Small and medium fabrication shops weld brackets, frames and pipe stubs in fenced cells where floor space is short. They need a six-axis arc welding robot arm that hangs on the cell's wall, leaves the floor to fixtures, and can turn its torch to a seam from any side. The same arm will also be sold for floors and ceilings.

The wall offers flat vertical steelwork. The controller and welding supply have their own cabinets. The welding hose, up to 22 mm across with an M12 x 1 end, must not snag on clamps beside the seam. A power cut must leave the arm standing where it is, and it must still know its position afterwards. Spatter and grinding dust are everywhere.

| Need | Target or limit |
|---|---|
| Yearly volume | 5,000 |
| Reach, first axis to wrist centre | 1,420 mm |
| Payload | 10 kg, its centre up to 100 mm ahead of the tool face and 80 mm off its axis |
| Wire feeder carried near the elbow | 10 kg |
| Speed, first three axes / last three | at least 170 / 350 °/s, the last three also together |
| Sweep about the wall mount | at least ±150° |
| Repeatability at the torch | ±0.1 mm |
| Mass with wall mount and torch | at most 180 kg |
| Space on the wall | at most 450 x 400 mm |
| Drive supply | 200 V, 2 kW |
| Welding | 1.2 mm wire, 250 A, argon at 0.3 bar |
| Sealing | IP54 |
| Making cost, without cabinets | at most €12,000 |

The designer's answer:

**What a wall does to the first axis**

On a floor, axis 1 lifts no weight. On a wall it lies level and lifts the whole arm. The payload alone gives 10 × 9.81 × 1.62 = 159 N m. With the arm's own weight I estimate 490 N m when it is stretched out level, still to be tested.

A counterweight 300 mm behind the axis would need 245 / (9.81 × 0.3) = 83 kg to cancel half of that, which breaks the 180 kg limit. I let the drive carry the load and keep mass out of the arm instead.

**Links that add up to the reach**

The shoulder stands 150 mm out from axis 1, the lower arm is 600 mm, and the forearm is 640 mm long with a 200 mm offset. Stretched out, that is 150 + 600 + √(640² + 200²) = 1,420 mm. Axes 4, 5 and 6 meet in one point, so the torch can be turned without moving the wrist centre.

**Keeping the hose off the fixtures**

A hose strapped outside needs slack for every wrist turn, and that slack swings into the clamps. I run it inside, through a 50 mm bore in the drum, the forearm's root and the tool flange. A 22 mm hose keeps 14 mm round it. The torch mount and collision sensor narrow to 26 mm, which still passes it.

This decides the forearm. Motors behind the elbow with nested shafts would fill the bore, so both wrist motors lie beside the hose. It also decides the wrist. A fork would put a second gear cheek on the left, over 220 mm across in all. One cheek reaches 116 mm to the right with its sight glass, and the housing 46 mm to the left: 162 mm.

**Axes 1 to 3: three cycloidal reducers**

Axis 1 needs its centre free for six cables, so its motor stands 90 mm to the side and drives a hollow reducer through a 20:70 spur pair, 114:1 in all. Lifting 490 N m at the 170 °/s asked for takes 490 × 2.97 = 1.5 kW, or 1.8 kW if a fifth is lost in the gears, hence a 2 kW motor. At its top speed of 210 °/s that load would take about 2.2 kW, which the motor can give only briefly and the controller's 2 kW limit doesn't allow, so this lift runs slower. The reducer is rated at 490 N m and bears 1,225 N m at peak.

Axis 2 has the same motor on its own axis, at 126:1. It sees up to 490 − 51 × 9.81 × 0.15 = 415 N m, against a rating of 412 and a peak of 1,029 N m. Axis 3 has a smaller motor at 137:1. It needs about 175 N m and is rated at 214.

Each reducer's own angular contact bearings carry its joint. Nine M10 screws hold the lower arm by friction: 9 × 47 kN × 0.12 × 0.048 m = 2.4 kN m, over twice the drive's peak. A steel ring spreads their heads on the aluminium.

**Axes 4 to 6: right-angle gears round the hose**

Each wrist drive is a spur pair and a hypoid set. Axis 4 turns a ring gear round the bore at 75:1. It needs about 30 N m with the forearm's lopsided weight and is rated at 66. Axis 5, at 90:1, needs about 22, or 28 when axis 6's drive pushes against it, and gives 34. Axis 6, at 49.5:1, needs 10 × 9.81 × 0.08 = 8 and gives 18.

Axis 6 is driven by a shaft through the middle of axis 5 and a mitre pair on the hollow flange, so it also turns when axis 5 does. At 350 °/s on both, its motor runs at 700 / 6 × 49.5 = 5,775 rpm, within its 6,000. Crossed roller bearings carry all three outputs, because a pair of ball bearings would take more length round the same bore.

**Stopping and holding**

Every motor has a spring-applied brake. On axis 1 it holds 12 × 114 = 1,370 N m before losses. Absolute encoders with backup cells in the base keep the position.

Axes 1 and 2 have 22 mm steel stop pins with urethane sleeves. Axis 2's are loaded harder: at its peak a pin sees 1,029 / 0.1 = 10.3 kN, and 10,300 × 42.5 × 32 / (π × 22³) = 420 MPa, which tempered 42CrMo4 bears, as it yields at about 750 MPa. A crash at full speed bends the pin, and it is renewed.

**Castings for 5,000 arms a year**

The lower arm milled from solid would start as a 38 kg block, and the middle of its hollow could not be reached. At this volume and cost aim a permanent mould pays, so turret, lower arm, elbow casing, forearm, gear case and wrist housing are A356 gravity die castings with cores. They have 1° of draft and 3 mm of stock on the joint faces, and are heat treated to T6 before machining.

The lower arm has 8 mm walls. Its beam is thinnest at the lowest cable-clamp seat, where the outer wall is milled to between 2 and 4 mm. If all of axis 1's peak bent it there, the stress would be 1,225,000 × 33.5 / 650,000 = 63 MPa, while A356-T6 yields at about 185. Fatigue there has still to be worked out.

The base is sand-cast ductile iron, since its weight rests on the wall and loads no drive. It stands on a 25 mm steel plate with four M16 screws. Most covers are laser-cut sheet, motor caps are moulded, and shafts and clamp rings are turned.

**What is bought**

Reducers, hypoid and mitre sets, bearings, seals, encoders and brakes are bought. The three small motors come whole. For motors 1 to 3 I buy stators and rotors and make shields, frames and shafts round them. This serves the cost aim.

**Cables across six joints**

Six cables rise through a lined tube in axis 1. Two go on as trunks up the outside of the lower arm, in spatter sleeves, and loop round axis 3. Axis 4 turns ±190°, and its centre belongs to the hose. Five flat leads therefore roll in a U inside the drum, between a 54 mm tube and a 128 mm wall. The tightest bend for its thickness is 15.4 mm, 7.7 times the lead's 2 mm.

**The torch end**

The tool flange carries an insulating adapter, a collision sensor and a bracket that clamps the neck holder. Besides the wire and the hose's end, only socket, neck with its key, diffuser and contact tip are live. The neck plugs in on a key, so a new one returns to the same angle.

**Assembly and service**

The turret is built with its motors and lowered on to the base, then screwed from inside the base before the wall plate closes it. Lower arm, elbow group, gear case, wrist and torch follow. Shims set each hypoid mesh. Cells change from the back of the base. The wrist's four oil plugs suit wall, floor or ceiling.

**Check against the brief**

- Volume: the castings, sheet and turned parts suit 5,000 a year.
- Reach: met, 1,420 mm.
- Payload: met at axes 3 to 6. Missed at axis 2 by 3 N m, 415 against 412 N m, with the arm straight out from the wall. Axis 1 stands at its rating with the arm level along the wall. Both loads are estimates, to be tested.
- Feeder: missed with full payload at full reach. It adds 10 × 9.81 × 0.75 = 74 N m to axis 1, 15 % over its rating, and overloads axis 2 too. With a feeder on these reducers, payload must drop by about 5 kg. A 1.5 kg torch leaves room for that. Before release, to carry both and to end axis 2's shortfall above, reducer 1 must bear 490 + 74 = 564 N m and reducer 2 415 + 10 × 9.81 × 0.6 = 474 N m, each with a tenth to spare for the arm's estimated weight and the feeder's exact place: ratings of at least 620 and 521 N m. What they add in size and weight has to be worked out. Lifting that load at 170 °/s takes 564 × 2.97 / 0.8 = 2.1 kW, so I ask the buyer whether this one lift may run slower.
- Speed: met, 190 °/s or more and 400 °/s or more singly, and 350 °/s together, except where axis 1 lifts the stretched-out arm. With full payload that takes 1.8 of the supply's 2 kW at 170 °/s, before the motor's own losses, and is to be tested; with the feeder as well, 170 °/s is missed. Axes 5 and 6 cannot both run at their own top speeds when these add up in axis 6's motor.
- Sweep: met, ±170°.
- Floor and ceiling: axis 1 stands upright there and lifts nothing; axis 2's shortfall stays.
- Repeatability: to be tested. Mitre backlash of 0.03 mm at 38 mm radius is 0.06 mm at the contact tip, 71 mm off the axis. Axis 5 matters more: the tip is 280 + 142 × cos 30° = 403 mm ahead of it, so backlash at its ring gear's 39 mm radius grows tenfold. How little the shims must leave has to be worked out before release.
- Mass: met as drawn, 158.5 kg. The larger reducers, with the castings round them, may add at most 180 − 158.5 = 21.5 kg.
- Wall space: met, 400 x 350 mm.
- Supply: 200 V met; 2 kW to be tested over a welding cycle, since two motors can each draw that much. I have the controller slow the axes whenever they would draw more than 2 kW together, which may lengthen the cycle.
- Wire: met, 1.2 mm. Current and gas: to be tested.
- Hose: its M12 x 1 end fits the neck's socket. It runs inside from the drum to the torch, except from 220 mm before axis 5 to 26 mm past it, where it lies open beside the forearm so that it can bend. Snagging there, and the bend at ±140°, are to be tested; the hose's least bend radius, which I ask the buyer for, may narrow that range.
- Power cut: brakes and backed-up encoders provide for it; to be tested.
- Sealing: O-rings, lip seals and gasket, with a felt ring at the drum's rear; IP54 to be tested.
- Cost: not costed; parts and assembly must be priced against the €12,000 before release. Die castings, sheet covers and part-made motors serve it.

Axes 3 to 6 have only software limits. Should one fail, the arm could tear its cables or hose, so these axes still need stops, or safety-rated limits in the controller. The shimmed gear sets ask for skilled assembly, whose hours belong in the costing.

The model still has the reducers rated at 490 and 412 N m on axes 1 and 2, with the castings drawn round them.

design.py (build123d, millimetres) builds the pieces and their assembly, and ends with product, the parts list, where each made piece names the folder of its shop programs. Its other words: bodies: what moves as one, the first standing still; joins: how the copies of a body hold; joints: a tree, each at 0 in the pose drawn; couples: gears, screws, belts and cables; cables: drawn only; order: each copy with the way it comes from, and how far; show: about six seconds of the product at work; stands: false if it is held, hung or bolted down; mounted: what a wall, door or bench holds; yearly: how many are made in a year; spec: the ratings, loads, sizes and flows of such a product; drives: what moves each axis; tools: tool points with their payload; tolerances: datums, sizes and fits that matter, by piece. Part 1 of 6:

FILE: design.py
"""Six-axis hollow-arm arc welding robot on a wall plate: 1,420 mm reach, 10 kg payload.

Each link is drawn as on a robot that stands on a floor: x forward, y to its left, z up along axis 1.
"""

import math
from dataclasses import dataclass, replace
from functools import cache

from build123d import *


X, Y, Z = Vector(1, 0, 0), Vector(0, 1, 0), Vector(0, 0, 1)

# ---------------------------------------------------------------- axes

WALL_HEIGHT = 1011.5
SHOULDER_OUT, SHOULDER_UP = 150, 450
ARM_LENGTH, ELBOW_OFFSET, FOREARM_LENGTH, FLANGE_OUT = 600, 200, 640, 100
POSE = (-67.5, -3.5, 18, 0, 17.5, 0)
RANGES = ((-170, 170), (-90, 160), (-232, 90), (-190, 190), (-140, 140), (-270, 270))  # within these, the controller keeps the torch off the links and the wall
SPEEDS = (210, 190, 210, 400, 400, 600)

BASE = Location(Plane((0, 0, WALL_HEIGHT), x_dir=X, z_dir=-Y))
TURRET = BASE * Rot(Z=POSE[0])
ARM = TURRET * Pos(SHOULDER_OUT, 0, SHOULDER_UP) * Rot(Y=POSE[1])
ELBOW = ARM * Pos(Z=ARM_LENGTH) * Rot(Y=POSE[2])
FOREARM = ELBOW * Pos(Z=ELBOW_OFFSET) * Rot(X=POSE[3])
CENTRE = FOREARM * Pos(X=FOREARM_LENGTH)  # where axes 4, 5 and 6 meet
WRIST = CENTRE * Rot(Y=POSE[4])
FLANGE = WRIST * Rot(X=POSE[5])

# Round pieces are drawn about z; these lay that axis forward, to the left and to the right.
FORWARD = Location(Plane.YZ)
LEFTWARD = Location(Plane((0, 0, 0), x_dir=-Z, z_dir=Y))
RIGHTWARD = Location(Plane.XZ)

# ---------------------------------------------------------------- shop standards

DRAFT, STOCK, LEAD = 1, 3, 0.5  # castings' draft and machining stock; lead-in chamfer
SMALL_STOCK, DIE_DRAFT = 1.5, 3  # the stock on small die castings; the draft of a die's round bosses and cores
PLAY, WIDE_PLAY = 0.03, 0.07  # a spigot is this much under its bore; one over 70 across that is made here
TIGHT = 0.06  # a pressed steel tube is this much over its bore
BOND = 0.03  # a shaft that is set in retaining compound is this much under its bore
RING_GRIP, CUP_GRIP = 0.02, 0.04  # a ball bearing and a drawn cup that are pressed into aluminium
NIP = 0.3  # the gap that a clamp ring keeps, so that it bears on the bearing alone; a ring may be 0.12 narrow, and its seat 0.1 deep
INNER_NIP = 0.5  # the same, where a shaft's end draws an inner ring home; each of its lengths is held to 0.05
SHIM = 0.5  # picked at assembly, to set a mesh or a preload
SHEET, BEND_RADIUS = 1.5, 2
PITCH = {3: 0.5, 4: 0.7, 5: 0.8, 6: 1, 8: 1.25, 10: 1.5, 12: 1.75, 16: 2}
CLEARANCE = {3: 3.4, 4: 4.5, 5: 5.5, 6: 6.6, 8: 9, 10: 11, 16: 18}
HEAD = {3: 5.5, 4: 7, 5: 8.5, 6: 10, 8: 13, 10: 16, 16: 24}  # ISO 4762
HEX_KEY = {3: 2.5, 4: 3, 5: 4, 6: 5, 8: 6, 10: 8, 16: 14}
COUNTERBORE = {3: 6.5, 4: 8, 5: 10, 6: 11, 8: 14, 10: 17, 16: 32}
BEARINGS = {"6001": (12, 28, 8), "6003": (17, 35, 10), "6203": (17, 40, 12), "6205": (25, 52, 15), "6812": (60, 78, 10),
            "7002": (15, 32, 9), "7201B": (12, 32, 10), "7202B": (15, 35, 11), "HK1416": (14, 20, 16), "HK2016": (20, 26, 16),
            "RA5008": (50, 66, 8), "RA6008": (60, 76, 8), "RB8016": (80, 120, 16)}
CORD, GROOVE_WIDTH, GROOVE_DEPTH = 1.5, 2, 1.15  # static O-rings
END_WASHER = (5.5, 18, 2)  # DIN 440 M5
CABLE_GRIP = 0.4  # a clamp's bore is this much under its cable
STOP_D, BUFFER_D, BUFFER_LENGTH = 22, 26, 20  # a stop pin and its urethane sleeve; in a crash at full speed the tough pin bends, and is then renewed


def plan(z):
    """The plane at height z; its points are (x, y)."""
    return Plane.XY.offset(z)


def side(y):
    """The plane at y; its points are (x, z)."""
    return Plane.XZ.offset(-y)


def across(x):
    """The plane at x; its points are (y, z)."""
    return Plane.YZ.offset(x)


def polar(radius, angle, centre=(0, 0)):
    return centre[0] + radius * math.cos(math.radians(angle)), centre[1] + radius * math.sin(math.radians(angle))


def circle_of(count, radius, first=0, centre=(0, 0)):
    return [polar(radius, first + 360 * k / count, centre) for k in range(count)]


def oblong(u0, u1, v0, v1):
    return [(u0, v0), (u1, v0), (u1, v1), (u0, v1)]


def round_about(radius, centre=(0, 0)):
    """A circle, as a square whose corners are rounded right through."""
    return [(*p, radius) for p in oblong(centre[0] - radius, centre[0] + radius, centre[1] - radius, centre[1] + radius)]


def octagon(half, cut, centre=(0, 0)):
    """A square of that half width, with its corners cut back by cut."""
    a, b = half, half - cut
    return [(centre[0] + u, centre[1] + v) for u, v in ((a, -b), (a, b), (b, a), (-b, a), (-a, b), (-a, -b), (-b, -a), (b, -a))]


def mirrored(points):
    """Points with v >= 0, followed by their mirror image."""
    return [*points, *((p[0], -p[1], *p[2:]) for p in reversed(points) if p[1])]


def on(plane, points):
    return tuple(plane.from_local_coords(Vector(*p)) for p in points)


def corners(points, radius=0):
    """Start, middle and end of each corner's arc. A point may bring its own radius."""
    arcs, spots = [], [Vector(*p[:2]) for p in points]
    for k, here in enumerate(spots):
        r = points[k][2] if len(points[k]) > 2 else radius
        back, ahead = (spots[k - 1] - here).normalized(), (spots[(k + 1) % len(spots)] - here).normalized()
        half = math.radians(back.get_angle(ahead)) / 2
        leg = r / math.tan(half)
        arcs.append((here + back * leg, here + (back + ahead).normalized() * (r / math.sin(half) - r), here + ahead * leg) if r else (here,) * 3)
    return arcs


def outline(plane, points, radius=0):
    """A sketch through the points, with rounded corners."""
    arcs, edges = [[plane.from_local_coords(p) for p in arc] for arc in corners(points, radius)], []
    for (start, middle, end), following in zip(arcs, arcs[1:] + arcs[:1]):
        if (end - start).length > 1e-6:
            edges.append(Edge.make_three_point_arc(start, middle, end))
        if (following[0] - end).length > 1e-6:
            edges.append(Edge.make_line(end, following[0]))
    return Face(Wire(edges))


def prism(plane, points, near, far, radius=0, mode=Mode.ADD):
    """Extrudes an outline from near to far, both measured along the plane's normal."""
    extrude(outline(plane.offset(near), points, radius), far - near, dir=plane.z_dir, mode=mode)


def rod(plane, diameter, near, far, at=((0, 0),), mode=Mode.ADD):
    with Locations([Location(plane) * Pos(*p, (near + far) / 2) for p in at]):
        Cylinder(diameter / 2, abs(far - near), mode=mode)


def spun(points, place=Location(), mode=Mode.ADD):
    """Revolves a half section of (radius, z) about the z axis of place."""
    revolve(place * outline(Plane.XZ, points), Axis(place), mode=mode)


def lump(parting, points, near, far, radius=4, edge=0, within=None):
    """Part of a casting: an outline on the parting plane, drawn with draft to near and far.
    edge rounds both ends; within is a second view that trims it."""
    with BuildPart() as part:
        faces = [outline(parting, points[::way], radius + max(-near, far) * math.tan(math.radians(DRAFT))) for way in (1, -1)]
        for depth in filter(None, (near, far)):
            extrude(next(face for face in faces if face.normal_at().dot(parting.z_dir) * depth > 0), abs(depth), taper=DRAFT)
        if edge:
            ends = part.faces().filter_by(parting).sort_by(Axis(parting.origin, parting.z_dir))
            fillet([e for end, depth in ((ends[0], near), (ends[-1], far)) if depth for e in end.edges()], edge)
        if isinstance(within, Face):
            extrude(within, 800, both=True, mode=Mode.INTERSECT)
        elif within:
            add(within, mode=Mode.INTERSECT)
    return part.part


def cone(d, root, tip, place=Location(), mode=Mode.ADD):
    """A round boss or core of a die casting about z of place: d across at its tip, and wider by the draft at its root."""
    spun([(0, root), (d / 2 + abs(tip - root) * math.tan(math.radians(DIE_DRAFT)), root), (d / 2, tip), (0, tip)], place, mode)


def between(*sections):
    with BuildPart() as part:
        loft(sections, ruled=True)
    return part.part


@dataclass(frozen=True, eq=False)
class Holes:
    """Like holes: their mouths, the way these look, and (diameter, depth) steps, the widest first."""
    name: str
    at: tuple
    out: Vector
    steps: tuple
    fits: tuple = ()  # diameters that are H7
    pitch: float = 0  # the first step is a thread
    lead: float = 0
    above: float = 0  # the hole runs on so far outward, through whatever stands there

    def moved(self, place):
        return replace(self, at=tuple((place * Pos(p)).position for p in self.at), out=(place * Pos(self.out)).position - place.position)

    def places(self):
        return [Location(Plane(p, z_dir=self.out)) for p in self.at]

    def threads(self):
        d, depth = self.steps[0]
        return [{"male": False, "d": d, "pitch": self.pitch, "from": list(p), "to": list(p - self.out * depth)} for p in self.at]


def bore(name, at, out, *steps, fits=(), above=0):
    return Holes(name, (Vector(at),), out, steps, fits, lead=LEAD, above=above)


def tapped(name, at, out, d, depth, pitch=None, through=False):
    pitch = pitch or PITCH[d]
    return Holes(name, tuple(at), out, ((d, depth),) if through else ((d, depth), (d - pitch, depth + math.ceil(3.5 * pitch) / 2)), pitch=pitch)


def grease_way(at, out, length):
    """The M6 thread of a grease nipple, whose tap drill runs on into the gear room."""
    return Holes("grease way", (Vector(at),), out, ((6, 8), (6 - PITCH[6], length)), pitch=PITCH[6])


def plug_seat(at, out, wall):
    """A spot face and the thread of an M12 x 1.5 screw plug."""
    return Holes("plug's spot face", (Vector(at),), out, ((19, 1.5),)), tapped("grease outlet", [Vector(at) - out * 1.5], out, 12, wall - 1.5, 1.5, True)


def zero_mark(at, out):
    """A drilled dot. Those of two links stand in line when their axis is at zero, which tells the motor's turn; its encoder gives the rest."""
    return Holes("zero mark", (Vector(at),), out, ((2.5, 2),), above=1.5)


def drill(*patterns):
    for holes in patterns:
        r = holes.steps[0][0] / 2
        section = [(0, holes.above)] + [(r + holes.lead, holes.above)] * bool(holes.above) + [(r + holes.lead, 0)] + [(r, -holes.lead)] * bool(holes.lead)
        for k, (d, depth) in enumerate(holes.steps):
            if k:
                top, lead = holes.steps[k - 1][1], holes.lead * (d in holes.fits)
                section += [(d / 2 + lead, -top)] + [(d / 2, -top - lead)] * bool(lead)
            section.append((d / 2, -depth))
        with BuildPart(mode=Mode.PRIVATE) as tool:
            spun(section + [(0, -holes.steps[-1][1])])
        add([Location(Plane(p, z_dir=holes.out)) * tool.part.solid() for p in holes.at], mode=Mode.SUBTRACT)


@dataclass(frozen=True)
class Screws:
    """Like cap screws: where their heads bear, the way these look, and the grip down to the thread."""
    name: str
    at: tuple
    out: Vector
    d: int
    length: float
    grip: float

    moved, places = Holes.moved, Holes.places

    def through(self, sunk=0, above=0):
        """Clearance holes, counterbored by sunk."""
        steps = ((COUNTERBORE[self.d], sunk),) * bool(sunk) + ((CLEARANCE[self.d], sunk + self.grip),)
        return Holes(self.name, tuple(p + self.out * sunk for p in self.at), self.out, steps, above=above)

    def from_behind(self, depth=None):
        return Holes(self.name, tuple(p - self.out * self.grip for p in self.at), -self.out, ((CLEARANCE[self.d], depth or self.grip),))

    def tapped(self, through=0):
        depth = through or self.length - self.grip + math.ceil(3 * PITCH[self.d]) / 2
        return tapped(self.name, [p - self.out * self.grip for p in self.at], self.out, self.d, depth, through=bool(through))


@dataclass(frozen=True)
class Dowels:
    """ISO 2338 pins across a joint face: pressed into the piece behind it, and standing out of it."""
    name: str
    at: tuple
    out: Vector
    d: int
    length: float

    moved = Holes.moved

    def places(self):
        return [Location(Plane(p - self.out * self.length / 2, z_dir=self.out)) for p in self.at]

    def holes(self, way=1, depth=None):
        return Holes(self.name, self.at, self.out * way, ((self.d, depth or self.length / 2 + 1),), fits=(self.d,), lead=0.3)

    def room(self, way=1, depth=None):
        """Beside a pilot, a pin only clocks the second piece, and has play in it."""
        return Holes(self.name, self.at, self.out * way, ((self.d + 0.2, depth or self.length / 2 + 1),), lead=0.3)

    def slip(self, depth=None):
        """A reamed sliding fit in the second piece, where that must come back to the same angle."""
        return replace(self, d=self.d + 0.05).holes(-1, depth)


@dataclass(frozen=True)
class Seat:
    """A milled face: an outline in a plane, the way it looks, and how much may stand on it. A walled seat keeps the metal round it."""
    name: str
    plane: Plane
    out: Vector
    points: list
    height: float = STOCK + 1
    walled: bool = False
    corner: float = 0


def mill(*seats):
    for seat in seats:
        extrude(outline(seat.plane, seat.points, seat.corner), seat.height, dir=seat.out, mode=Mode.SUBTRACT)


@dataclass(frozen=True)
class Spigot:
    """A milled spigot about z of place: it stands on a face of that width, and ends lower down."""
    name: str
    d: float
    face: float
    end: float
    place: Location = None
    width: float = 22

    @property
    def out(self):
        return -Plane(self.place or Location()).z_dir

    def cut(self):
        r, end = self.d / 2, self.end
        spun([(r - LEAD, end - 6), (r - LEAD, end), (r, end + LEAD), (r, self.face), (r + self.width, self.face), (r + self.width, end - 6)], self.place or Location(), Mode.SUBTRACT)


@dataclass(frozen=True)
class Slit:
    """A saw cut that lies on a plane. It is open toward mouth, and ends at root, measured that way."""
    name: str
    plane: Plane
    mouth: Vector
    root: float
    width: float

    @property
    def out(self):
        return self.plane.z_dir

    def cut(self):
        prism(Plane(self.plane.origin, self.mouth, self.out), oblong(self.root, 400, -400, 400), 0, self.width, mode=Mode.SUBTRACT)


@dataclass(frozen=True)
class Turned:
    """A turned piece about z from start: (diameter, end) steps outside and inside, grooves (diameter, middle), and outside threads (diameter, pitch, tip, end)."""
    start: float
    outside: tuple
    inside: tuple = ()
    grooves: tuple = ()
    lead: float = LEAD
    threads: tuple = ()

    def skin(self, inner=False):
        """(radius, z) along one side, every outer edge chamfered. A step of (diameter, end, diameter) is a taper."""
        steps, way = (self.inside, -1) if inner else (self.outside, 1)
        points, z = [], self.start
        for k, (d, end, *taper) in enumerate(steps):
            r0, r1 = d / 2, (taper or [d])[0] / 2
            before = way * (r0 - (steps[k - 1][2:] or steps[k - 1])[0] / 2) if k else 9
            after = way * (r1 - steps[k + 1][0] / 2) if k + 1 < len(steps) else 9
            c0, c1 = ((rise if rise < self.lead + 0.42 else self.lead) if rise > 0.1 and d and not taper else 0 for rise in (before, after))
            points += [(r0 - way * c0, z), (r0, z + c0), (r1, end - c1), (r1 - way * c1, end)]
            z = end
        return [p for k, p in enumerate(points) if not k or math.dist(p, points[k - 1]) > 1e-6]


def turn(piece, place=Location()):
    inner = piece.skin(True) if piece.inside else [(0, piece.start), (0, piece.outside[-1][1])]
    spun(piece.skin() + inner[::-1], place)
    for d, z in piece.grooves:
        spun(oblong(d / 2 - GROOVE_DEPTH, d / 2 + 1, z - GROOVE_WIDTH / 2, z + GROOVE_WIDTH / 2), place, Mode.SUBTRACT)


@dataclass(frozen=True)
class Key:
    """A DIN 6885 A key on the +x side of a shaft about z."""
    shaft: float
    width: float
    length: float
    middle: float

    @property
    def floor(self):
        return self.shaft / 2 - 0.6 * self.width

    @property
    def roof(self):
        """The depth of the hub's keyway, from the axis."""
        return self.floor + self.width + 0.2

    def slot(self):
        return Seat("keyway", across(self.floor), X, oblong(-self.width / 2, self.width / 2, self.middle - self.length / 2, self.middle + self.length / 2),
                    0.6 * self.width + 1, True, self.width / 2)

    def broach(self, near, far):
        prism(Plane.XY, oblong(0, self.roof, -self.width / 2, self.width / 2), near, far, mode=Mode.SUBTRACT)


@dataclass(frozen=True)
class Gear:
    """A 20 degree spur gear about z, with a tooth on +x."""
    module: float
    teeth: int
    near: float
    far: float

    @property
    def radius(self):
        return self.module * self.teeth / 2

    @property
    def tip(self):
        return self.module * (self.teeth + 2)

    @property
    def backlash(self):
        return 0.06 * self.module


def involute_outline(gear):
    base, root = gear.radius * math.cos(math.radians(20)), gear.radius - 1.25 * gear.module

    def flank(r, way, middle):
        rolled = math.acos(min(base / r, 1))
        half = (math.pi * gear.module / 2 - gear.backlash) / (2 * gear.radius) + math.tan(math.radians(20)) - math.radians(20) - math.tan(rolled) + rolled
        return Vector(*polar(r, middle + way * math.degrees(half)), gear.near)

    low, edges, pitch = max(base, root), [], 360 / gear.teeth
    radii = (low, (low + gear.tip / 2) / 2, gear.tip / 2)
    for middle in (k * pitch for k in range(gear.teeth)):
        rise, fall = [flank(r, -1, middle) for r in radii], [flank(r, 1, middle) for r in radii[::-1]]
        gap = [fall[-1]] * (low > root) + [flank(root, 1, middle), flank(root, -1, middle + pitch)] + [flank(low, -1, middle + pitch)] * (low > root)
        edges += [Edge.make_three_point_arc(*rise), Edge.make_line(rise[-1], fall[0]), Edge.make_three_point_arc(*fall), *map(Edge.make_line, gap, gap[1:])]
    return Face(Wire(edges))


def toothed(gear):
    """The room between a gear's teeth."""
    with BuildPart() as gaps:
        rod(Plane.XY, gear.tip + 2, gear.near, gear.far)
        extrude(involute_outline(gear), gear.far - gear.near, dir=Z, mode=Mode.SUBTRACT)
    return gaps.part


def folded(points, y0, y1):
    """A strip from y0 to y1, bent along the middle line through the (x, z) points."""
    with BuildSketch(side(y1)) as section:
        with BuildLine():
            FilletPolyline(*points, radius=BEND_RADIUS + SHEET / 2)
        trace(line_width=SHEET)
    extrude(section.sketch, y1 - y0, dir=-Y)


def stop_pin(depth, height):
    return Turned(-depth, ((STOP_D + TIGHT, 0), (STOP_D, height)), lead=1)


def end_screw(wheel):
    """With its washer, it draws a keyed wheel and the bearings behind it against the shaft's collar."""
    return Screws("wheel screw", (Z * (wheel.near - END_WASHER[2]),), -Z, 5, 12, END_WASHER[2] + 0.5)


def lead_in(d, near, far, bore_d=0, place=Location()):
    """A plain ring or disc with broken edges."""
    turn(Turned(near, ((d, far),), ((bore_d, far),) * bool(bore_d)), place)


# ---------------------------------------------------------------- standard parts

@cache
def make_screw(d, length):
    with BuildPart() as screw:
        spun([(0, -length), (d / 2 - min(0.12 * d, 0.6), -length), (d / 2, min(0.12 * d, 0.6) - length), (d / 2, 0), (HEAD[d] / 2, 0), (HEAD[d] / 2, 0.9 * d), (HEAD[d] / 2 - 0.1 * d, d), (0, d)])
        prism(Plane.XY, circle_of(6, HEX_KEY[d] / math.sqrt(3)), 0.45 * d, d, mode=Mode.SUBTRACT)
    return screw.part


@cache
def make_countersunk_screw(d, length):
    with BuildPart() as screw:
        spun([(0, -length), (0.38 * d, -length), (d / 2, 0.12 * d - length), (d / 2, -0.62 * d), (1.12 * d, 0), (0, 0)])
        prism(Plane.XY, circle_of(6, HEX_KEY[d - 1] / math.sqrt(3)), -0.45 * d, 0, mode=Mode.SUBTRACT)
    return screw.part


@cache
def make_washer(bore_d, d, thick):
    with BuildPart() as washer:
        spun(oblong(bore_d / 2, d / 2, 0, thick))
    return washer.part


def make_shim(bore_d, d):
    return make_washer(bore_d + 0.1, d - 0.1, SHIM)


@cache
def make_wave_spring(bore_d, d, thick):
    """One turn of three waves on a bearing's outer ring. It is drawn 0.2 higher than its room, and its waves as ramps"""
    rise, run = WAVE + 0.2 - thick, bore_d / 5
    with BuildPart() as half_wave:
        prism(Plane.YZ, [(-d, 0), (-run, 0), (run, rise), (d, rise), (d, rise + thick), (run, rise + thick), (-run, thick), (-d, thick)], 0, d)
        prism(Plane.XY, [(0, 0), polar(d, -30), polar(d, 30)], -1, WAVE + 1, mode=Mode.INTERSECT)
    with BuildPart() as spring:
        for turn_, half in ((0, half_wave.part), (60, half_wave.part.mirror(Plane.XZ))):
            with PolarLocations(0, 3, turn_):
                add(half)
        spun(oblong(bore_d / 2, d / 2, -1, WAVE + 1), mode=Mode.INTERSECT)
    return spring.part


@cache
def make_dowel(d, length):
    with BuildPart() as pin:
        turn(Turned(0, ((d, length),), lead=0.1 * d))
    return pin.part


@cache
def make_key(width, length):
    with BuildPart() as key:
        prism(Plane.YZ, oblong(-width / 2, width / 2, -length / 2, length / 2), 0, width, width / 2)
    return key.part


@cache
def make_o_ring(bore_d):
    with BuildPart() as ring:
        Torus((bore_d + CORD) / 2, CORD / 2)
    return ring.part


@cache
def make_lip_seal(shaft, d, width):
    """A radial shaft seal, open toward +z."""
    r, big, wall = shaft / 2, d / 2, min((d - shaft) / 8, 1.5)
    with BuildPart() as seal:
        spun([(r + 0.6, 0), (big - 0.4, 0), (big, 0.4), (big, width - 0.4), (big - 0.4, width), (big - wall, width), (big - wall, wall), (r + 0.6 + wall, wall),
              (r + 0.6 + wall, 0.85 * width), (r + 0.6, 0.85 * width), (r, 0.7 * width), (r, 0.55 * width), (r + 0.6, 0.4 * width)])
    return seal.part


@cache
def make_inner_ring(code):
    d, big, width = BEARINGS[code]
    with BuildPart() as ring:
        turn(Turned(0, ((d + 0.32 * (big - d), width),), ((d, width),), lead=0.3))
    return ring.part


@cache
def make_outer_ring(code):
    """With its balls or rollers and its shields."""
    d, big, width = BEARINGS[code]
    r, land = (d + 0.32 * (big - d)) / 2 + 0.05, (d + 0.68 * (big - d)) / 2
    with BuildPart() as ring:
        spun([(r, 0.3), (land, 0.3), (land, 0), (big / 2 - 0.3, 0), (big / 2, 0.3), (big / 2, width - 0.3), (big / 2 - 0.3, width), (land, width), (land, width - 0.3), (r, width - 0.3)])
    return ring.part


@cache
def make_plug(d, length):
    """A screw plug with a collar, DIN 908."""
    with BuildPart() as plug:
        turn(Turned(-length, ((d, 0), (d + 5, 3))))
        prism(Plane.XY, circle_of(6, 0.29 * d), -2, 3, mode=Mode.SUBTRACT)
    return plug.part


@cache
def make_flush_plug(d, length):
    """DIN 906; its thread is drawn without its taper"""
    with BuildPart() as plug:
        lead_in(d, -length, 0)
        prism(Plane.XY, circle_of(6, 0.29 * d), -length / 2, 0, mode=Mode.SUBTRACT)
    return plug.part


@cache
def make_sight_glass(d, length):
    with BuildPart() as glass:
        turn(Turned(-length, ((d, 0), (d + 6, 2))))
        prism(Plane.XY, circle_of(6, d / 2 + 2.5), 2, 6)
        for near, far in ((-length, 0), (3, 6)):
            rod(Plane.XY, d - 5, near, far, mode=Mode.SUBTRACT)
    return glass.part


@cache
def make_needle_bearing(code):
    """A drawn cup with its needles, which run on the hardened shaft."""
    d, big, width = BEARINGS[code]
    with BuildPart() as cup:
        lead_in(big, 0, width, d)
    return cup.part


@cache
def make_buffer():
    with BuildPart() as buffer:
        lead_in(BUFFER_D, -BUFFER_LENGTH, 0, STOP_D - 0.3)
    return buffer.part


@cache
def make_nipple():
    """A grease nipple, DIN 71412 A."""
    with BuildPart() as nipple:
        turn(Turned(-5.5, ((6, 3), (5, 6.5), (6.5, 8), (6.5, 10.5, 3.5)), lead=0.3))
        prism(Plane.XY, circle_of(6, 4), 0, 3)
    return nipple.part


@cache
def make_spacer(d, stud, length):
    with BuildPart() as spacer:
        prism(Plane.XY, circle_of(6, math.floor(HEAD[d]) / math.sqrt(3)), 0, length)
        lead_in(d, -stud, 1)
        rod(Plane.XY, d, length - 12, length, mode=Mode.SUBTRACT)
    return spacer.part


@cache
def make_angle_socket(thread, length, size):
    """A keyed round socket that is screwed in along -z and looks along +x."""
    with BuildPart() as socket:
        turn(Turned(-length, ((thread, 0), (size, 4))))
        prism(Plane.XY, oblong(-size / 2 + 1, size / 2, -size / 2 + 1, size / 2 - 1), 3, size + 1, 3)
        turn(Turned(size / 2, ((size - 6, size / 2 + 7),)), Pos(Z=size / 2 + 2) * FORWARD)
    return socket.part


@cache
def make_angle_plug(size):
    with BuildPart() as plug:
        turn(Turned(size / 2, ((size - 2, size / 2 + 11), (size - 7, size / 2 + 17)), ((size - 6, size / 2 + 7), (0, size / 2 + 17))), Pos(Z=size / 2 + 2) * FORWARD)
    return plug.part


@cache
def make_socket_nut():
    with BuildPart() as nut:
        prism(Plane.XY, circle_of(6, 8.6), 0, 3)
        rod(Plane.XY, ENCODER_SOCKET[0], 0, 3, mode=Mode.SUBTRACT)
    return nut.part


# ---------------------------------------------------------------- servo motors of axes 1 to 3

SPIGOT_HEIGHT, SHAFT_SHOULDER, FRONT_BEARING, PILOT_DEPTH, CAP_WALL = 6, -8, 7, 3, 2.5
WAVE, SPRING_FLOOR, BRAKE_PLAY = 2, 3, 0.7  # the room of the wave spring, the shield behind it, and what the brake keeps from shoulder and bearing
POWER_SOCKET, ENCODER_SOCKET = (16, 7, 24), (12, 8, 17)  # thread, its length, size
POWER_BLOCK, ENCODER_BLOCK, BLOCK_FLANGE = (36, 16, 17), (26, 16, 11), 3  # the elbow motor's low connectors: length, width, height
BLOCK_SCREWS = Screws("power socket screws", on(plan(BLOCK_FLANGE), circle_of(2, 13)), Z, 3, 8, BLOCK_FLANGE)
CAP_CORNER, CAP_COVE = 4.5, 1.3  # the radius of a cap's upright edges, and that inside its roof and on its brim


def pinwheel(place):
    return circle_of(4, math.hypot(*place), math.degrees(math.atan2(place[1], place[0])))


class Servo:
    """The sizes of one frame size, and what follows from them."""

    def __init__(self, name, half, section, spigot, mount, stack, stator, windings, bearings, seal, key, reach, end_screw, brake, ties, cap, cap_screws, encoder, socket, ramp=None):
        self.name, self.half, self.section, self.spigot, self.key, self.reach = name, half, section, spigot, key, reach
        self.flange, self.frame_end, self.shield_end, self.brim, self.dome = stack
        self.corner_cut = math.ceil(2 * half - math.sqrt(2) * (mount[0] / 2 + 10))
        self.stator_d, self.stator_bore, self.core_start, self.core_end = stator
        self.stator, self.bearings, self.seal, self.cap, self.end_screw = (stator[0] - WIDE_PLAY, *stator[1:], *windings), bearings, seal, cap, end_screw
        self.brake_d, self.brake_start, brake_bore = brake
        self.encoder_d, self.encoder_height = encoder
        self.ramp = ramp  # a sloped facet in the cap's roof: half width, x of its top and foot, drop
        (front_bore, front_d, front_width), (rear_bore, rear_d, rear_width) = (BEARINGS[code] for code in bearings)
        self.rear_bearing, self.shield_start = self.shield_end - SPRING_FLOOR - WAVE - rear_width, self.frame_end - PILOT_DEPTH
        self.rotor_bore, self.brake_key = front_bore + 2, Key(brake_bore, 4, 10, self.brake_start + 6.5)
        self.mount = Screws("motor screws", on(plan(self.flange), circle_of(4, mount[0] / 2, 45)), Z, *mount[1:], self.flange)
        self.ties = Screws("tie screws", on(plan(ties[3]), pinwheel(ties[2])), -Z, *ties[:2], self.frame_end - ties[3])
        self.brake_screws = Screws("brake screws", on(plan(self.shield_start + 10), circle_of(3, self.brake_d / 2 - 9)), Z, 4, 16, 10)
        self.brake_threads = self.brake_screws.tapped(7.5)
        self.encoder_screws = Screws("encoder screws", on(plan(self.shield_end + 6), circle_of(2, self.encoder_d / 2 - 4, 90)), Z, 3, 12, 6)
        self.cap_screws = Screws("cap screws", on(plan(self.brim), pinwheel(cap_screws)), Z, 3, 10, self.brim - self.shield_end)
        self.power_socket = Pos(half, 0, socket) * FORWARD
        nose = max(p[0] for p in cap[-1][0])
        self.encoder_socket = Pos(nose, 0, self.shield_end) * Rot(Y=-DRAFT) * Pos(Z=(self.dome - self.shield_end) / 2 + 1) * FORWARD
        pilot, boss = self.stator_d - WIDE_PLAY, FRONT_BEARING + front_width
        self.front_shield = Turned(-SPIGOT_HEIGHT, ((spigot - WIDE_PLAY, 0), (math.ceil(2.66 * half), self.flange), (pilot, self.flange + PILOT_DEPTH), (front_d + 14, boss)),
                                   ((seal[0], seal[1] - SPIGOT_HEIGHT), (seal[0] - 4, 4), (front_d - 7, FRONT_BEARING), (front_d - RING_GRIP, boss)), ((spigot - WIDE_PLAY, -SPIGOT_HEIGHT / 2),))
        self.rear_shield = Turned(self.shield_start, ((pilot, self.frame_end), (2 * math.ceil(max(math.hypot(*p[:2]) for p in section)) + 1, self.shield_end)),
                                  ((rear_d, self.shield_end - SPRING_FLOOR), (10, self.shield_end)))
        self.shaft = Turned(-reach, ((key.shaft - 0.01, SHAFT_SHOULDER), (front_bore, boss), (math.floor(front_bore + 0.32 * (front_d - front_bore)), self.core_start),
                                     (self.rotor_bore - BOND, self.core_end), (self.rotor_bore - 1, self.brake_start - BRAKE_PLAY), (brake_bore - 0.02, self.rear_bearing),
                                     (rear_bore, self.rear_bearing + rear_width), (8 - BOND, self.shield_end + 12)), lead=0.4)
        self.shaft_holes = [tapped("end screw", [Vector(0, 0, -reach)], -Z, end_screw, 2.5 * end_screw + 1)]
        self.front_holes = [self.mount.through(), replace(self.ties, grip=self.flange - ties[3]).through(ties[3])]
        self.rear_holes = [self.ties.tapped(), self.brake_screws.through(self.shield_end - self.shield_start - 10), self.encoder_screws.tapped(), self.cap_screws.tapped()]
        self.frame = Turned(self.flange, ((self.rear_shield.outside[-1][0] + 2, self.frame_end),), ((self.stator_d, self.core_end), (self.stator_d - 4, self.shield_start - 0.5), (self.stator_d, self.frame_end)))
        # Where the socket lies over the stator, it is a low block, and the leads of windings and brake reach it in a channel of the extrusion.
        self.low = socket < self.core_end
        self.channels = [oblong(self.stator_d / 2 - 6, self.stator_d / 2 + 4, -5, 5)] * self.low
        if self.low:
            self.frame_holes = [Holes("leads", (self.power_socket.position,), X, ((8, half - self.stator_d / 2 - 3),)), BLOCK_SCREWS.tapped().moved(self.power_socket)]
        else:
            self.frame_holes = [tapped("power socket", [self.power_socket.position], X, POWER_SOCKET[0], half - self.stator_d / 2 + 4, 1.5, True)]
        self.cap_holes = [Holes("encoder socket", (Vector(),), Z, ((ENCODER_SOCKET[0] + 0.5, CAP_WALL + 1),), above=1).moved(self.encoder_socket)]


NOTCHED = [p for a, b, way in ((1, 1, 1), (-1, 1, -1), (-1, -1, 1), (1, -1, -1)) for p in ((45 * a, 28 * b, 2), (28.5 * a, 28.5 * b, 5.5), (28 * a, 45 * b, 2))[::way]]
# The tiers of a cap: outline, and how far its roof lies under the top
LARGE_CAP = ((octagon(48, 41), 28), (octagon(37, 22), 0), (oblong(0, 47.5, -15, 15), 5))
ELBOW_CAP = ((mirrored([(43, 15), (31, 18), (13, 39), (-15, 39), (-43, 11)]), 0),)
LARGE = Servo("Large motor", half=65, section=[(*p, 2) for p in octagon(65, 38)], spigot=110, mount=(145, 8, 25), stack=(12, 139, 159, 163, 202),
              stator=(112, 62, 36, 96), windings=(24, 108), bearings=("6205", "6203"), seal=(40, 7), key=Key(22, 6, 28, -30), reach=50, end_screw=8,
              brake=(96, 110, 20), ties=(6, 140, (58, 24), 8), cap=LARGE_CAP, cap_screws=(32, 32), encoder=(56, 26), socket=122)
MEDIUM = Servo("Elbow motor", half=45, section=NOTCHED, spigot=80, mount=(100, 6, 20), stack=(10, 100, 115, 119, 144),
               stator=(74, 43, 42, 74), windings=(35, 79), bearings=("6003", "6001"), seal=(28, 6), key=Key(14, 5, 18, -22), reach=35, end_screw=5,
               brake=(66, 80, 14), ties=(4, 100, (39, 21), 7), cap=ELBOW_CAP, cap_screws=(39, -21), encoder=(44, 18), socket=54, ramp=(25, -10, -27, 5))


def flange_outline(m):
    return [(*p, 3) for p in octagon(m.half, m.corner_cut)]


@cache
def front_shield_casting(m):
    (spigot, _), _, (pilot, pilot_end), (boss, boss_end) = m.front_shield.outside
    (_, (throat, _), _, (seat, _)), more = m.front_shield.inside, SMALL_STOCK
    with BuildPart() as shield:
        add(lump(plan(-more), flange_outline(m), 0, m.flange + 2 * more))
        for d, tip in ((spigot, -SPIGOT_HEIGHT - more), (pilot, pilot_end + more), (boss, boss_end + more)):
            cone(round(d) + 2 * more, m.flange / 2, tip)
        for d, root, tip in ((throat - 1, -SPIGOT_HEIGHT - more, -more), (throat - 1, FRONT_BEARING + more, -more), (round(seat) - 2, boss_end + more, FRONT_BEARING + more)):
            cone(d - 2 * more, root, tip, mode=Mode.SUBTRACT)
    return shield.part


@cache
def make_front_shield(m):
    with BuildPart() as shield:
        turn(m.front_shield)
        add(front_shield_casting(m), mode=Mode.INTERSECT)
        drill(*m.front_holes)
    return shield.part


@cache
def make_frame(m):
    with BuildPart() as frame:
        turn(m.frame)
        prism(Plane.XY, m.section, m.flange, m.frame_end, mode=Mode.INTERSECT)
        rod(Plane.XY, CLEARANCE[m.ties.d], m.flange, m.frame_end, [(p.X, p.Y) for p in m.ties.at], Mode.SUBTRACT)
        for channel in m.channels:
            prism(Plane.XY, channel, m.flange, m.frame_end, 2, Mode.SUBTRACT)
        drill(*m.frame_holes)
    return frame.part


@cache
def rear_shield_casting(m):
    (pilot, _), (seat, floor), more = m.rear_shield.outside[0], m.rear_shield.inside[0], SMALL_STOCK
    with BuildPart() as shield:
        add(lump(plan(m.frame_end - more), m.section, 0, m.shield_end - m.frame_end + 2 * more))
        cone(round(pilot) + 2 * more - 1, m.frame_end, m.shield_start - more)
        cone(seat - 2 - 2 * more, m.shield_start - more, floor - more, mode=Mode.SUBTRACT)
    return shield.part


@cache
def make_rear_shield(m):
    with BuildPart() as shield:
        turn(m.rear_shield)
        add(rear_shield_casting(m), mode=Mode.INTERSECT)
        drill(*m.rear_holes)
    return shield.part


@cache
def make_motor_shaft(m):
    with BuildPart() as shaft:
        turn(m.shaft)
        mill(m.key.slot(), m.brake_key.slot())
        drill(*m.shaft_holes)
    return shaft.part


def inset(points, by):
    """An outline that turns left, with each side moved inward."""
    spots = [Vector(*p) for p in points]
    normals = [Z.cross(b - a).normalized() for a, b in zip(spots[-1:] + spots, spots)]
    return [tuple(p + (a + b) * (by / (1 + a.dot(b))))[:2] for p, a, b in zip(spots, normals, normals[1:] + normals[:1])]


@cache
def cap_body(m, wall=0):
    """The cap's outside or, with a wall, its room."""
    floor, roof, edge = plan(m.shield_end), m.dome - wall, CAP_COVE if wall else 3
    with BuildPart() as cap:
        if not wall:
            add(lump(floor, m.section, 0, m.brim - m.shield_end))
        for points, drop in m.cap:
            add(lump(floor, inset(points, wall), 0, roof - drop - m.shield_end, CAP_CORNER - wall, edge))
        if not wall:
            brim = cap.faces().filter_by(Plane.XY).filter_by_position(Axis.Z, m.brim - 0.1, m.brim + 0.1)[0]
            fillet(brim.inner_wires()[0].edges(), CAP_COVE)
        if m.ramp:
            half, top, foot, drop = m.ramp
            slope = outline(Plane.XZ, [(2 * top - foot, roof + drop), (foot, roof - drop), (-2 * m.half, roof - drop), (-2 * m.half, roof + drop)])
            add(lump(plan(roof + 1), oblong(-m.half - 5, 0, -half - wall, half + wall), -drop - 2, 0, within=slope), mode=Mode.SUBTRACT)
    return cap.part


@cache
def cap_moulding(m):
    with BuildPart() as cap:
        add(cap_body(m))
        add(cap_body(m, CAP_WALL), mode=Mode.SUBTRACT)
        drill(m.cap_screws.through())
    return cap.part


@cache
def make_cap(m):
    with BuildPart() as cap:
        add(cap_moulding(m))
        drill(*m.cap_holes)
    return cap.part


@cache
def make_block_socket(block):
    """A flange with its keyed insert. The power socket is screwed on; the encoder's has a threaded neck for a nut."""
    length, width, height = block
    with BuildPart() as socket:
        prism(Plane.XY, oblong(-length / 2, length / 2, -width / 2, width / 2), 0, BLOCK_FLANGE, 2)
        prism(Plane.XY, [(-9, -5), (9, -5), (7, 5), (-7, 5)], BLOCK_FLANGE, height - 3, 1)
        if block == POWER_BLOCK:
            drill(BLOCK_SCREWS.through())
        else:
            lead_in(ENCODER_SOCKET[0], -ENCODER_SOCKET[1], 1)
    return socket.part


@cache
def make_block_plug(block):
    """A hood that latches over the insert; its lead leaves along +x."""
    length, width, height = block
    with BuildPart() as plug:
        prism(Plane.XY, oblong(-length / 2, length / 2, -width / 2, width / 2), BLOCK_FLANGE, height, 2)
        chamfer(plug.edges().group_by(Axis.Z)[-1], 1.5)
        add(make_block_socket(block), mode=Mode.SUBTRACT)
        if block == POWER_BLOCK:
            rod(Plane.XY, COUNTERBORE[BLOCK_SCREWS.d], BLOCK_FLANGE, BLOCK_FLANGE + 4, [(p.X, p.Y) for p in BLOCK_SCREWS.at], Mode.SUBTRACT)
    return plug.part


@cache
def make_stator(d, bore_d, start, end, near, far):
    """The laminations with their end windings."""
    with BuildPart() as stator:
        wound = 0.06 * d
        turn(Turned(near, ((d - 1.5 * wound, start), (d, end), (d - 1.5 * wound, far)), ((bore_d + wound, start), (bore_d, end), (bore_d + wound, far))))
    return stator.part


@cache
def make_rotor(m):
    with BuildPart() as rotor:
        lead_in(m.stator_bore - 1.4, m.core_start, m.core_end, m.rotor_bore)
    return rotor.part


@cache
def make_brake(m):
    """Counter plate, armature, springs and coil."""
    with BuildPart() as brake:
        pilot, end = BEARINGS[m.bearings[1]][1], m.rear_bearing - BRAKE_PLAY
        turn(Turned(m.brake_start, ((m.brake_d, m.shield_start), (pilot - PLAY, end)), ((m.brake_key.shaft + 14, m.brake_start + 14), (pilot - 6, end))))
        rod(Plane.XY, m.brake_d - 8, m.brake_start + 3, m.brake_start + 6.4, mode=Mode.SUBTRACT)
        drill(m.brake_threads)
    return brake.part


@cache
def make_brake_disc(m):
    start, hub = m.brake_start, m.brake_key.shaft + 12
    with BuildPart() as disc:
        turn(Turned(start, ((hub, start + 3.2), (m.brake_d - 11, start + 6.2), (hub, start + 13)), ((m.brake_key.shaft, start + 13),), lead=0.3))
        m.brake_key.broach(start, start + 13)
    return disc.part


@cache
def make_encoder(m):
    """The housing with its read head and board."""
    z, top = m.shield_end, m.shield_end + m.encoder_height
    with BuildPart() as encoder:
        turn(Turned(z, ((m.encoder_d, top),), ((15, z + 8), (m.encoder_d - 17, z + 14), (0, top))))
        drill(m.encoder_screws.through(m.encoder_height - 6))
    return encoder.part


@cache
def make_code_disc(m):
    z = m.shield_end
    with BuildPart() as disc:
        turn(Turned(z + 1, ((14, z + 10), (m.encoder_d - 19, z + 12)), ((8, z + 12),), lead=0.3))
    return disc.part


# ---------------------------------------------------------------- bought servo motors of axes 4 to 6

SERVO_PILOT, STUB = 2.5, 6  # the heights of the pilot and of a socket
POWER_STUB, SIGNAL_STUB = 9, 7  # the sockets differ in size, so that neither takes the other's plug
SLIM_PLUGS = {stub: Turned(0, ((stub + 3, 20), (stub + 1.5, 26)), ((stub, STUB), (0, 26))) for stub in (POWER_STUB, SIGNAL_STUB)}
SIDE_PLUG_HEIGHT, SIDE_PLUG_REACH = 11, 13


class SmallServo:
    def __init__(self, name, half, length, spigot, mount, rotor, key, shoulder, reach, seal, sockets):
        self.name, self.half, self.length, self.spigot, self.key, self.shoulder, self.reach = name, half, length, spigot, key, shoulder, reach
        self.rotor_d, self.rotor_length = rotor
        self.seal, self.sockets = (key.shaft + 3, *seal), sockets
        self.notch = mount[0] / 2 / math.sqrt(2) - HEAD[mount[2]] / 2 - 0.5
        self.room, self.core_end = 2 * math.floor(self.notch * math.sqrt(2) - 1.2), 16 + self.rotor_length
        self.mount = Screws("motor screws", on(plan(6), circle_of(mount[1], mount[0] / 2, 45)), Z, mount[2], 12, 6)
        self.stator = (self.room, self.rotor_d + 1, 16, self.core_end, 11, self.core_end + 5)


MOTOR4 = SmallServo("Axis 4 motor", half=30, length=118, spigot=50, mount=(70, 4, 4), rotor=(32, 46), key=Key(14, 5, 14, -13), shoulder=-5, reach=30, seal=(28, 6),
                    sockets={"Side power plug": (POWER_STUB, Location(Plane((10, -30, 84), x_dir=-Z, z_dir=-Y))), "Side encoder plug": (SIGNAL_STUB, Location(Plane((-8, -30, 110), x_dir=-Z, z_dir=-Y)))})
WRIST_MOTOR = SmallServo("Wrist motor", half=21, length=125, spigot=30, mount=(48, 2, 3), rotor=(21, 52), key=Key(7, 2, 6, -16.5), shoulder=-12, reach=21, seal=(19, 7),
                         sockets={"Slim power plug": (POWER_STUB, Pos(10, 0, 125)), "Slim encoder plug": (SIGNAL_STUB, Pos(-10, 0, 125))})


@cache
def make_servo_case(m):
    a, b = m.half, m.notch
    with BuildPart() as case:
        prism(Plane.XY, oblong(-a, a, -a, a), 0, 6, 2)
        prism(Plane.XY, [(u * i, v * j) for i, j, way in ((1, 1, 1), (-1, 1, -1), (-1, -1, 1), (1, -1, -1)) for u, v in ((a, b), (b, b), (b, a))[::way]], 6, m.length - 18, 1)
        lead_in(m.spigot - PLAY, -SERVO_PILOT, 1)
        rod(Plane.XY, m.seal[1], -SERVO_PILOT, m.seal[2] - SERVO_PILOT, mode=Mode.SUBTRACT)
        rod(Plane.XY, m.room, 10, m.length - 22, mode=Mode.SUBTRACT)
        rod(Plane.XY, m.key.shaft + 3.1, -3, m.length, mode=Mode.SUBTRACT)
        drill(m.mount.through())
        for d, place in m.sockets.values():
            if place.position.Z < m.length - 18:
                lead_in(d, -1, STUB, place=place)
    return case.part


@cache
def make_servo_rotor(m):
    journal = m.key.shaft + 3
    with BuildPart() as rotor:
        turn(Turned(-m.reach, ((m.key.shaft - BOND, m.shoulder), (journal, -3), (journal, 10.1), (journal + 3, 16), (m.rotor_d, m.core_end), (journal, m.core_end + 10),
                               (m.room - 6, m.core_end + 12), (journal, m.length - 22.1), (journal, m.length - 10)), lead=0.3))
        mill(m.key.slot())
    return rotor.part


@cache
def make_servo_brake(m):
    with BuildPart() as brake:
        lead_in(m.room, m.core_end + 7, m.length - 22, m.key.shaft + 4)
        rod(Plane.XY, m.room - 5, m.core_end + 9.8, m.core_end + 12.2, mode=Mode.SUBTRACT)
    return brake.part


@cache
def make_servo_encoder(m):
    with BuildPart() as cap:
        prism(Plane.XY, octagon(m.half, 2 * (m.half - m.notch)), m.length - 18, m.length, 2)
        rod(Plane.XY, m.room - 8, m.length - 18, m.length - 8, mode=Mode.SUBTRACT)
        for d, place in m.sockets.values():
            if place.position.Z > m.length - 18:
                lead_in(d, -1, STUB, place=place)
    return cap.part


@cache
def make_side_plug(stub):
    """A low angled plug; its lead leaves along +x."""
    half = stub / 2 + 2.5
    with BuildPart() as plug:
        prism(Plane.XY, oblong(-half, SIDE_PLUG_REACH, -half, half), 0, SIDE_PLUG_HEIGHT, 2)
        rod(Plane.XY, stub, 0, STUB, mode=Mode.SUBTRACT)
    return plug.part


# ---------------------------------------------------------------- cycloidal reducers

CARRIER_PILOT, RING_PINS, DISC = 6, 40, 9.5
WASHER_RING = 4  # steel under the heads of the 12.9 carrier screws, where these pass through aluminium


class Reducer:
    def __init__(self, name, carrier, case, spigot, hole, cranks, planets, carrier_screws, case_screws, washer=0, seams=()):
        self.name, self.carrier, self.hole, self.crank_radius, self.planets = name, carrier, hole, cranks, planets
        self.case, self.start, self.end = case
        self.spigot, self.top, self.seams = spigot, self.end + 7, seams
        self.screw_radius, spread, d, length, grip = carrier_screws
        radius = self.screw_radius
        spots = [polar(radius, post + turn_) for post in (60, 180, 300) for turn_ in (-spread, 0, spread)]
        self.carrier_screws = Screws("carrier screws", on(plan(-grip - washer), spots), -Z, d, length, grip + washer)
        self.carrier_seats = replace(self.carrier_screws, at=on(plan(-grip), spots), grip=grip)
        self.carrier_threads = self.carrier_screws.tapped(length - grip - washer + 2)
        self.carrier_dowel = Dowels("carrier dowel", on(plan(0), [polar(radius - 1.6 * d, 180)]), Z, 6, 12)
        count, radius, d, length, self.sunk = case_screws
        self.case_screws = Screws("case screws", on(plan(self.start + self.sunk), circle_of(count, radius, 180 / count)), -Z, d, length, self.end - self.start - self.sunk)
        self.case_dowel = Dowels("case dowel", on(plan(self.end), [(radius, 0)]), -Z, 5, 12)
        self.race, self.journal = spigot - 8, carrier - 10
        self.bearings = (self.start + 4, self.end - 11)
        middle = (self.start + self.end + 1) / 2
        self.discs = (middle - 0.2 - DISC, middle + 0.2)
        self.posts = [(hole / 2 + 4, -12), (self.journal / 2 - 4, -19), (self.journal / 2 - 2, 0), (self.journal / 2 - 4, 19), (hole / 2 + 4, 12)]

    def seat_holes(self, *motor):
        """The pilot of a motor on the same axis, (diameter, depth), is bored from this side too."""
        return [bore("reducer pilot", (0, 0, self.end), -Z, (self.spigot, 8), *motor, fits=(self.spigot, *(d for d, _ in motor))), self.case_screws.tapped(), self.case_dowel.room()]


REDUCER1 = Reducer("Reducer 1", carrier=150, case=(222, 11, 56), spigot=190, hole=58, cranks=54, planets=(41, 64, 71), carrier_screws=(61, 18, 10, 30, 14), case_screws=(12, 103, 8, 50, 9))
REDUCER2 = Reducer("Reducer 2", carrier=118, case=(159, 8, 51), spigot=130, hole=33, cranks=32, planets=(47, 1, 9), carrier_screws=(48, 20.5, 10, 35, 16), case_screws=(16, 72.5, 6, 45, 7),
                   washer=WASHER_RING, seams=(24, 38))
REDUCER3 = Reducer("Reducer 3", carrier=96, case=(133, 8, 60), spigot=110, hole=26, cranks=26, planets=(38, 1, 9), carrier_screws=(38, 20.5, 8, 30, 14), case_screws=(12, 60, 5, 55, 6),
                   washer=WASHER_RING, seams=(21, 34))
ECCENTRIC = 1


@cache
def make_reducer_case(r):
    """The ring with its pins, the outer races and the lip seal."""
    first, second = r.bearings
    with BuildPart() as case:
        turn(Turned(r.start, ((r.case, r.end), (r.spigot - PLAY, r.top)),
                    ((r.carrier + 0.2, first), (r.race, first + 8), (r.race - 3, second), (r.race, second + 8), (r.race - 6, r.top)),
                    ((r.spigot - PLAY, r.end + 3.5), *((r.case, z) for z in r.seams))))
        rod(Plane.XY, 3, r.discs[0], r.discs[1] + DISC, circle_of(RING_PINS, r.race / 2 - 1.5))
        drill(r.case_screws.through(r.sunk), r.case_dowel.holes(-1))
    return case.part


def posts(r, grow=0):
    return [[polar(radius + grow * (1 if radius > r.crank_radius else -1), post + angle + 2 * math.copysign(grow, angle) * bool(angle)) for radius, angle in r.posts] for post in (60, 180, 300)]

@cache
def make_reducer_carrier(r):
    low, high, cranks = r.discs[0] - 0.3, r.discs[1] + DISC + 0.3, circle_of(3, r.crank_radius)
    with BuildPart() as carrier:
        turn(Turned(0, ((r.carrier - PLAY, r.bearings[0] - 0.1), (r.journal, r.top - 1)), ((r.hole, r.top - 1),), ((r.carrier - PLAY, CARRIER_PILOT / 2),)))
        rod(Plane.XY, r.case, low, high, mode=Mode.SUBTRACT)
        for post in posts(r):
            prism(Plane.XY, post, low, high)
        rod(Plane.XY, 12, 4, r.top, cranks, Mode.SUBTRACT)
        if r.planets[1] < r.start:
            rod(Plane.XY, r.planets[0] + 1, 0, r.planets[2] + 1, cranks, Mode.SUBTRACT)
        drill(r.carrier_threads, r.carrier_dowel.holes(-1))
    return carrier.part


@cache
def make_cycloid_disc(r):
    # One lobe less than there are pins. Discs and crankshafts are drawn fast to their carrier, without their wobble
    lobes, crest = RING_PINS - 1, r.race / 2 - 3.2
    rim = [Edge.make_three_point_arc(*(polar(crest - 1.6 * (k != 1), (lobe + k / 2) * 360 / lobes) for k in range(3))) for lobe in range(lobes)]
    with BuildPart() as disc:
        extrude(Face(Wire(rim)), DISC, dir=Z)
        rod(Plane.XY, r.hole, 0, DISC, mode=Mode.SUBTRACT)
        rod(Plane.XY, 17, 0, DISC, circle_of(3, r.crank_radius), Mode.SUBTRACT)
        for post in posts(r, ECCENTRIC):
            prism(Plane.XY, post, 0, DISC, mode=Mode.SUBTRACT)
    return disc.part


@cache
def make_crankshaft(r):
    """With its planet wheel, and the needle bearings on its two throws."""
    d, near, far = r.planets
    with BuildPart() as crank:
        rod(Plane.XY, 12, min(near, 4), max(far, r.top - 2))
        rod(Plane.XY, d, near, far)
        for z in r.discs:
            rod(Plane.XY, 17, z, z + DISC)
    return crank.part


@cache
def make_main_bearing(r):
    """The inner race and balls of one angular contact bearing."""
    with BuildPart() as bearing:
        lead_in(r.race - 0.1, 0.05, 7.95, r.journal)
    return bearing.part


@cache
def make_input_gear(r, m, seat):
    """In the motor's frame; seat is the motor's face above the carrier's."""
    tip = r.planets[1] - seat
    with BuildPart() as gear:
        turn(Turned(tip, ((2 * r.crank_radius - r.planets[0] - 0.6, tip + 11), (r.hole - 2, SHAFT_SHOULDER)), ((CLEARANCE[m.end_screw], -m.reach - 0.5), (m.key.shaft, SHAFT_SHOULDER))))
        m.key.broach(-m.reach, SHAFT_SHOULDER)
    return gear.part


def draw_screw(r, m, seat, length):
    tip = r.planets[1] - seat
    return Screws("draw screw", (Vector(0, 0, tip),), -Z, m.end_screw, length, -m.reach - tip)


@cache
def make_gear(gear, key, hub=None):
    """A keyed spur gear; hub is (diameter, end)."""
    with BuildPart() as wheel:
        turn(gear_blank(gear, key.shaft, hub))
        add(toothed(gear), mode=Mode.SUBTRACT)
        key.broach(gear.near, hub[1] if hub else gear.far)
    return wheel.part


def gear_blank(gear, bore_d, hub=None):
    return Turned(gear.near, ((gear.tip, gear.far), *[hub] * bool(hub)), ((bore_d, hub[1] if hub else gear.far),), lead=0.3)

# ---------------------------------------------------------------- wall plate and base

PLATE_WIDTH, PLATE_HEIGHT, PLATE_THICK, PLATE_CORNER = 400, 350, 25, 5
FOOT_REACH, FOOT_PITCH, FOOT_THICK, FOOT_LENGTH = 141.5, 236, 20, 90
BASE_TOP, BASE_WALL, BASE_DECK, BASE_PARTING = 215, 13, 22, 4
BASE_CONE = ((BASE_PARTING, 131), (BASE_TOP + STOCK, 114))  # height, radius
BASE_CONE_X, BASE_FRONT = 20, 141
BOX_BACK, BOX_HALF, BOX_TOP = -130, 85, 203
WINDOW = oblong(-64, 64, 36, 166)
SPARE_STOP, DECK_BOSSES, BASE_BLEND = 125, mirrored([(110, 48)]), 6
STOP1_RADIUS, STOP1_DEPTH, STOP1_HEIGHT, STOP1_BOSS = 142, 38, 45, 23  # the pin's socket, its free length, and half the width of its boss
STOP1_PIN = stop_pin(STOP1_DEPTH, STOP1_HEIGHT)
REDUCER1_AT = Pos(Z=BASE_TOP - CARRIER_PILOT)
PLATE_OUTLINE = [(u + math.copysign(PLATE_WIDTH - PLATE_HEIGHT, u) / 2, v) for u, v in octagon(PLATE_HEIGHT / 2, PLATE_CORNER)]

FOOT_SCREWS = Screws("foot screws", on(plan(FOOT_THICK + 3), oblong(*[-FOOT_PITCH / 2, FOOT_PITCH / 2] * 2)), Z, 16, 45, FOOT_THICK + 3)
FOOT_SEATS = replace(FOOT_SCREWS, at=tuple(p - Z * 3 for p in FOOT_SCREWS.at), grip=FOOT_THICK)
PLATE_HOLES = [FOOT_SCREWS.tapped(PLATE_THICK)]  # the plate is welded to the cell's steelwork

# The connector plate at the back of the base, and all that it carries
PANEL_THICK, CONNECTOR_FLANGE, CELL_LENGTH = 4, 4, 50.3
PANEL_FACE = BOX_BACK - PANEL_THICK
PANEL_OUTLINE = oblong(-79, 79, 24, 175)
PANEL_SCREWS = Screws("connector plate screws", on(across(PANEL_FACE), [(y, z) for y in (-72, 72) for z in (35, 90, 160)]), -X, 5, 10, PANEL_THICK)
CONNECTOR_PITCH, CONNECTOR_HEIGHT = 80, 84
CONNECTORS_AT = [(way * CONNECTOR_PITCH / 2, CONNECTOR_HEIGHT) for way in (-1, 1)]
CONNECTOR_CUT, CONNECTOR_HOLES, CONNECTOR_LEVERS = (35, 65), (32, 83), 57  # heavy-duty size 10B
BATTERY_AT, BATTERY_CUT, CELL_PITCH, LID_SPOTS, BOX_SPOTS = (0, 152), (66, 20), 15, circle_of(2, 40), circle_of(2, 51)
BOARD_AT, BOARD_SIZE, BOARD_PITCH, BOARD_PLUGS, STANDOFF = (0, CONNECTOR_HEIGHT), (30, 70), 60, 18, 10
CONNECTOR_SCREWS = Screws("connector screws", on(across(PANEL_FACE - CONNECTOR_FLANGE), [(y + u / 2, z + v / 2) for y, z in CONNECTORS_AT for u, v in oblong(-CONNECTOR_HOLES[0], CONNECTOR_HOLES[0], -CONNECTOR_HOLES[1], CONNECTOR_HOLES[1])]), -X, 4, 8, CONNECTOR_FLANGE)
BATTERY_SCREWS = Screws("battery lid screws", on(across(PANEL_FACE - 2 * CONNECTOR_FLANGE), LID_SPOTS), -X, 4, 12, 2 * CONNECTOR_FLANGE).moved(Pos(0, *BATTERY_AT))
BOX_SCREWS = Screws("battery box screws", on(across(PANEL_FACE - CONNECTOR_FLANGE), BOX_SPOTS), -X, 4, 8, CONNECTOR_FLANGE).moved(Pos(0, *BATTERY_AT))
EARTH_AT, LUG_THICK, LUG_REACH = (-50, 134), 1.2, 17
EARTH_SCREW = Screws("earth screw", on(across(BOX_BACK + 2), [EARTH_AT]), X, 5, 6, 2)
MAIN_EARTH = Vector(0, -85, BASE_TOP - BASE_DECK - 3)  # a bare, faced boss under the deck
MAIN_EARTH_SCREW = Screws("earth screw", (MAIN_EARTH - Z * 2,), -Z, 5, 12, 2)

# The six cables through axis 1: diameter, place in the frame behind the connectors, and place in the turret's gland
TRUNK_POWER, TRUNK_SIGNAL, SLEEVE = 12, 9, 2  # a spatter sleeve adds so much
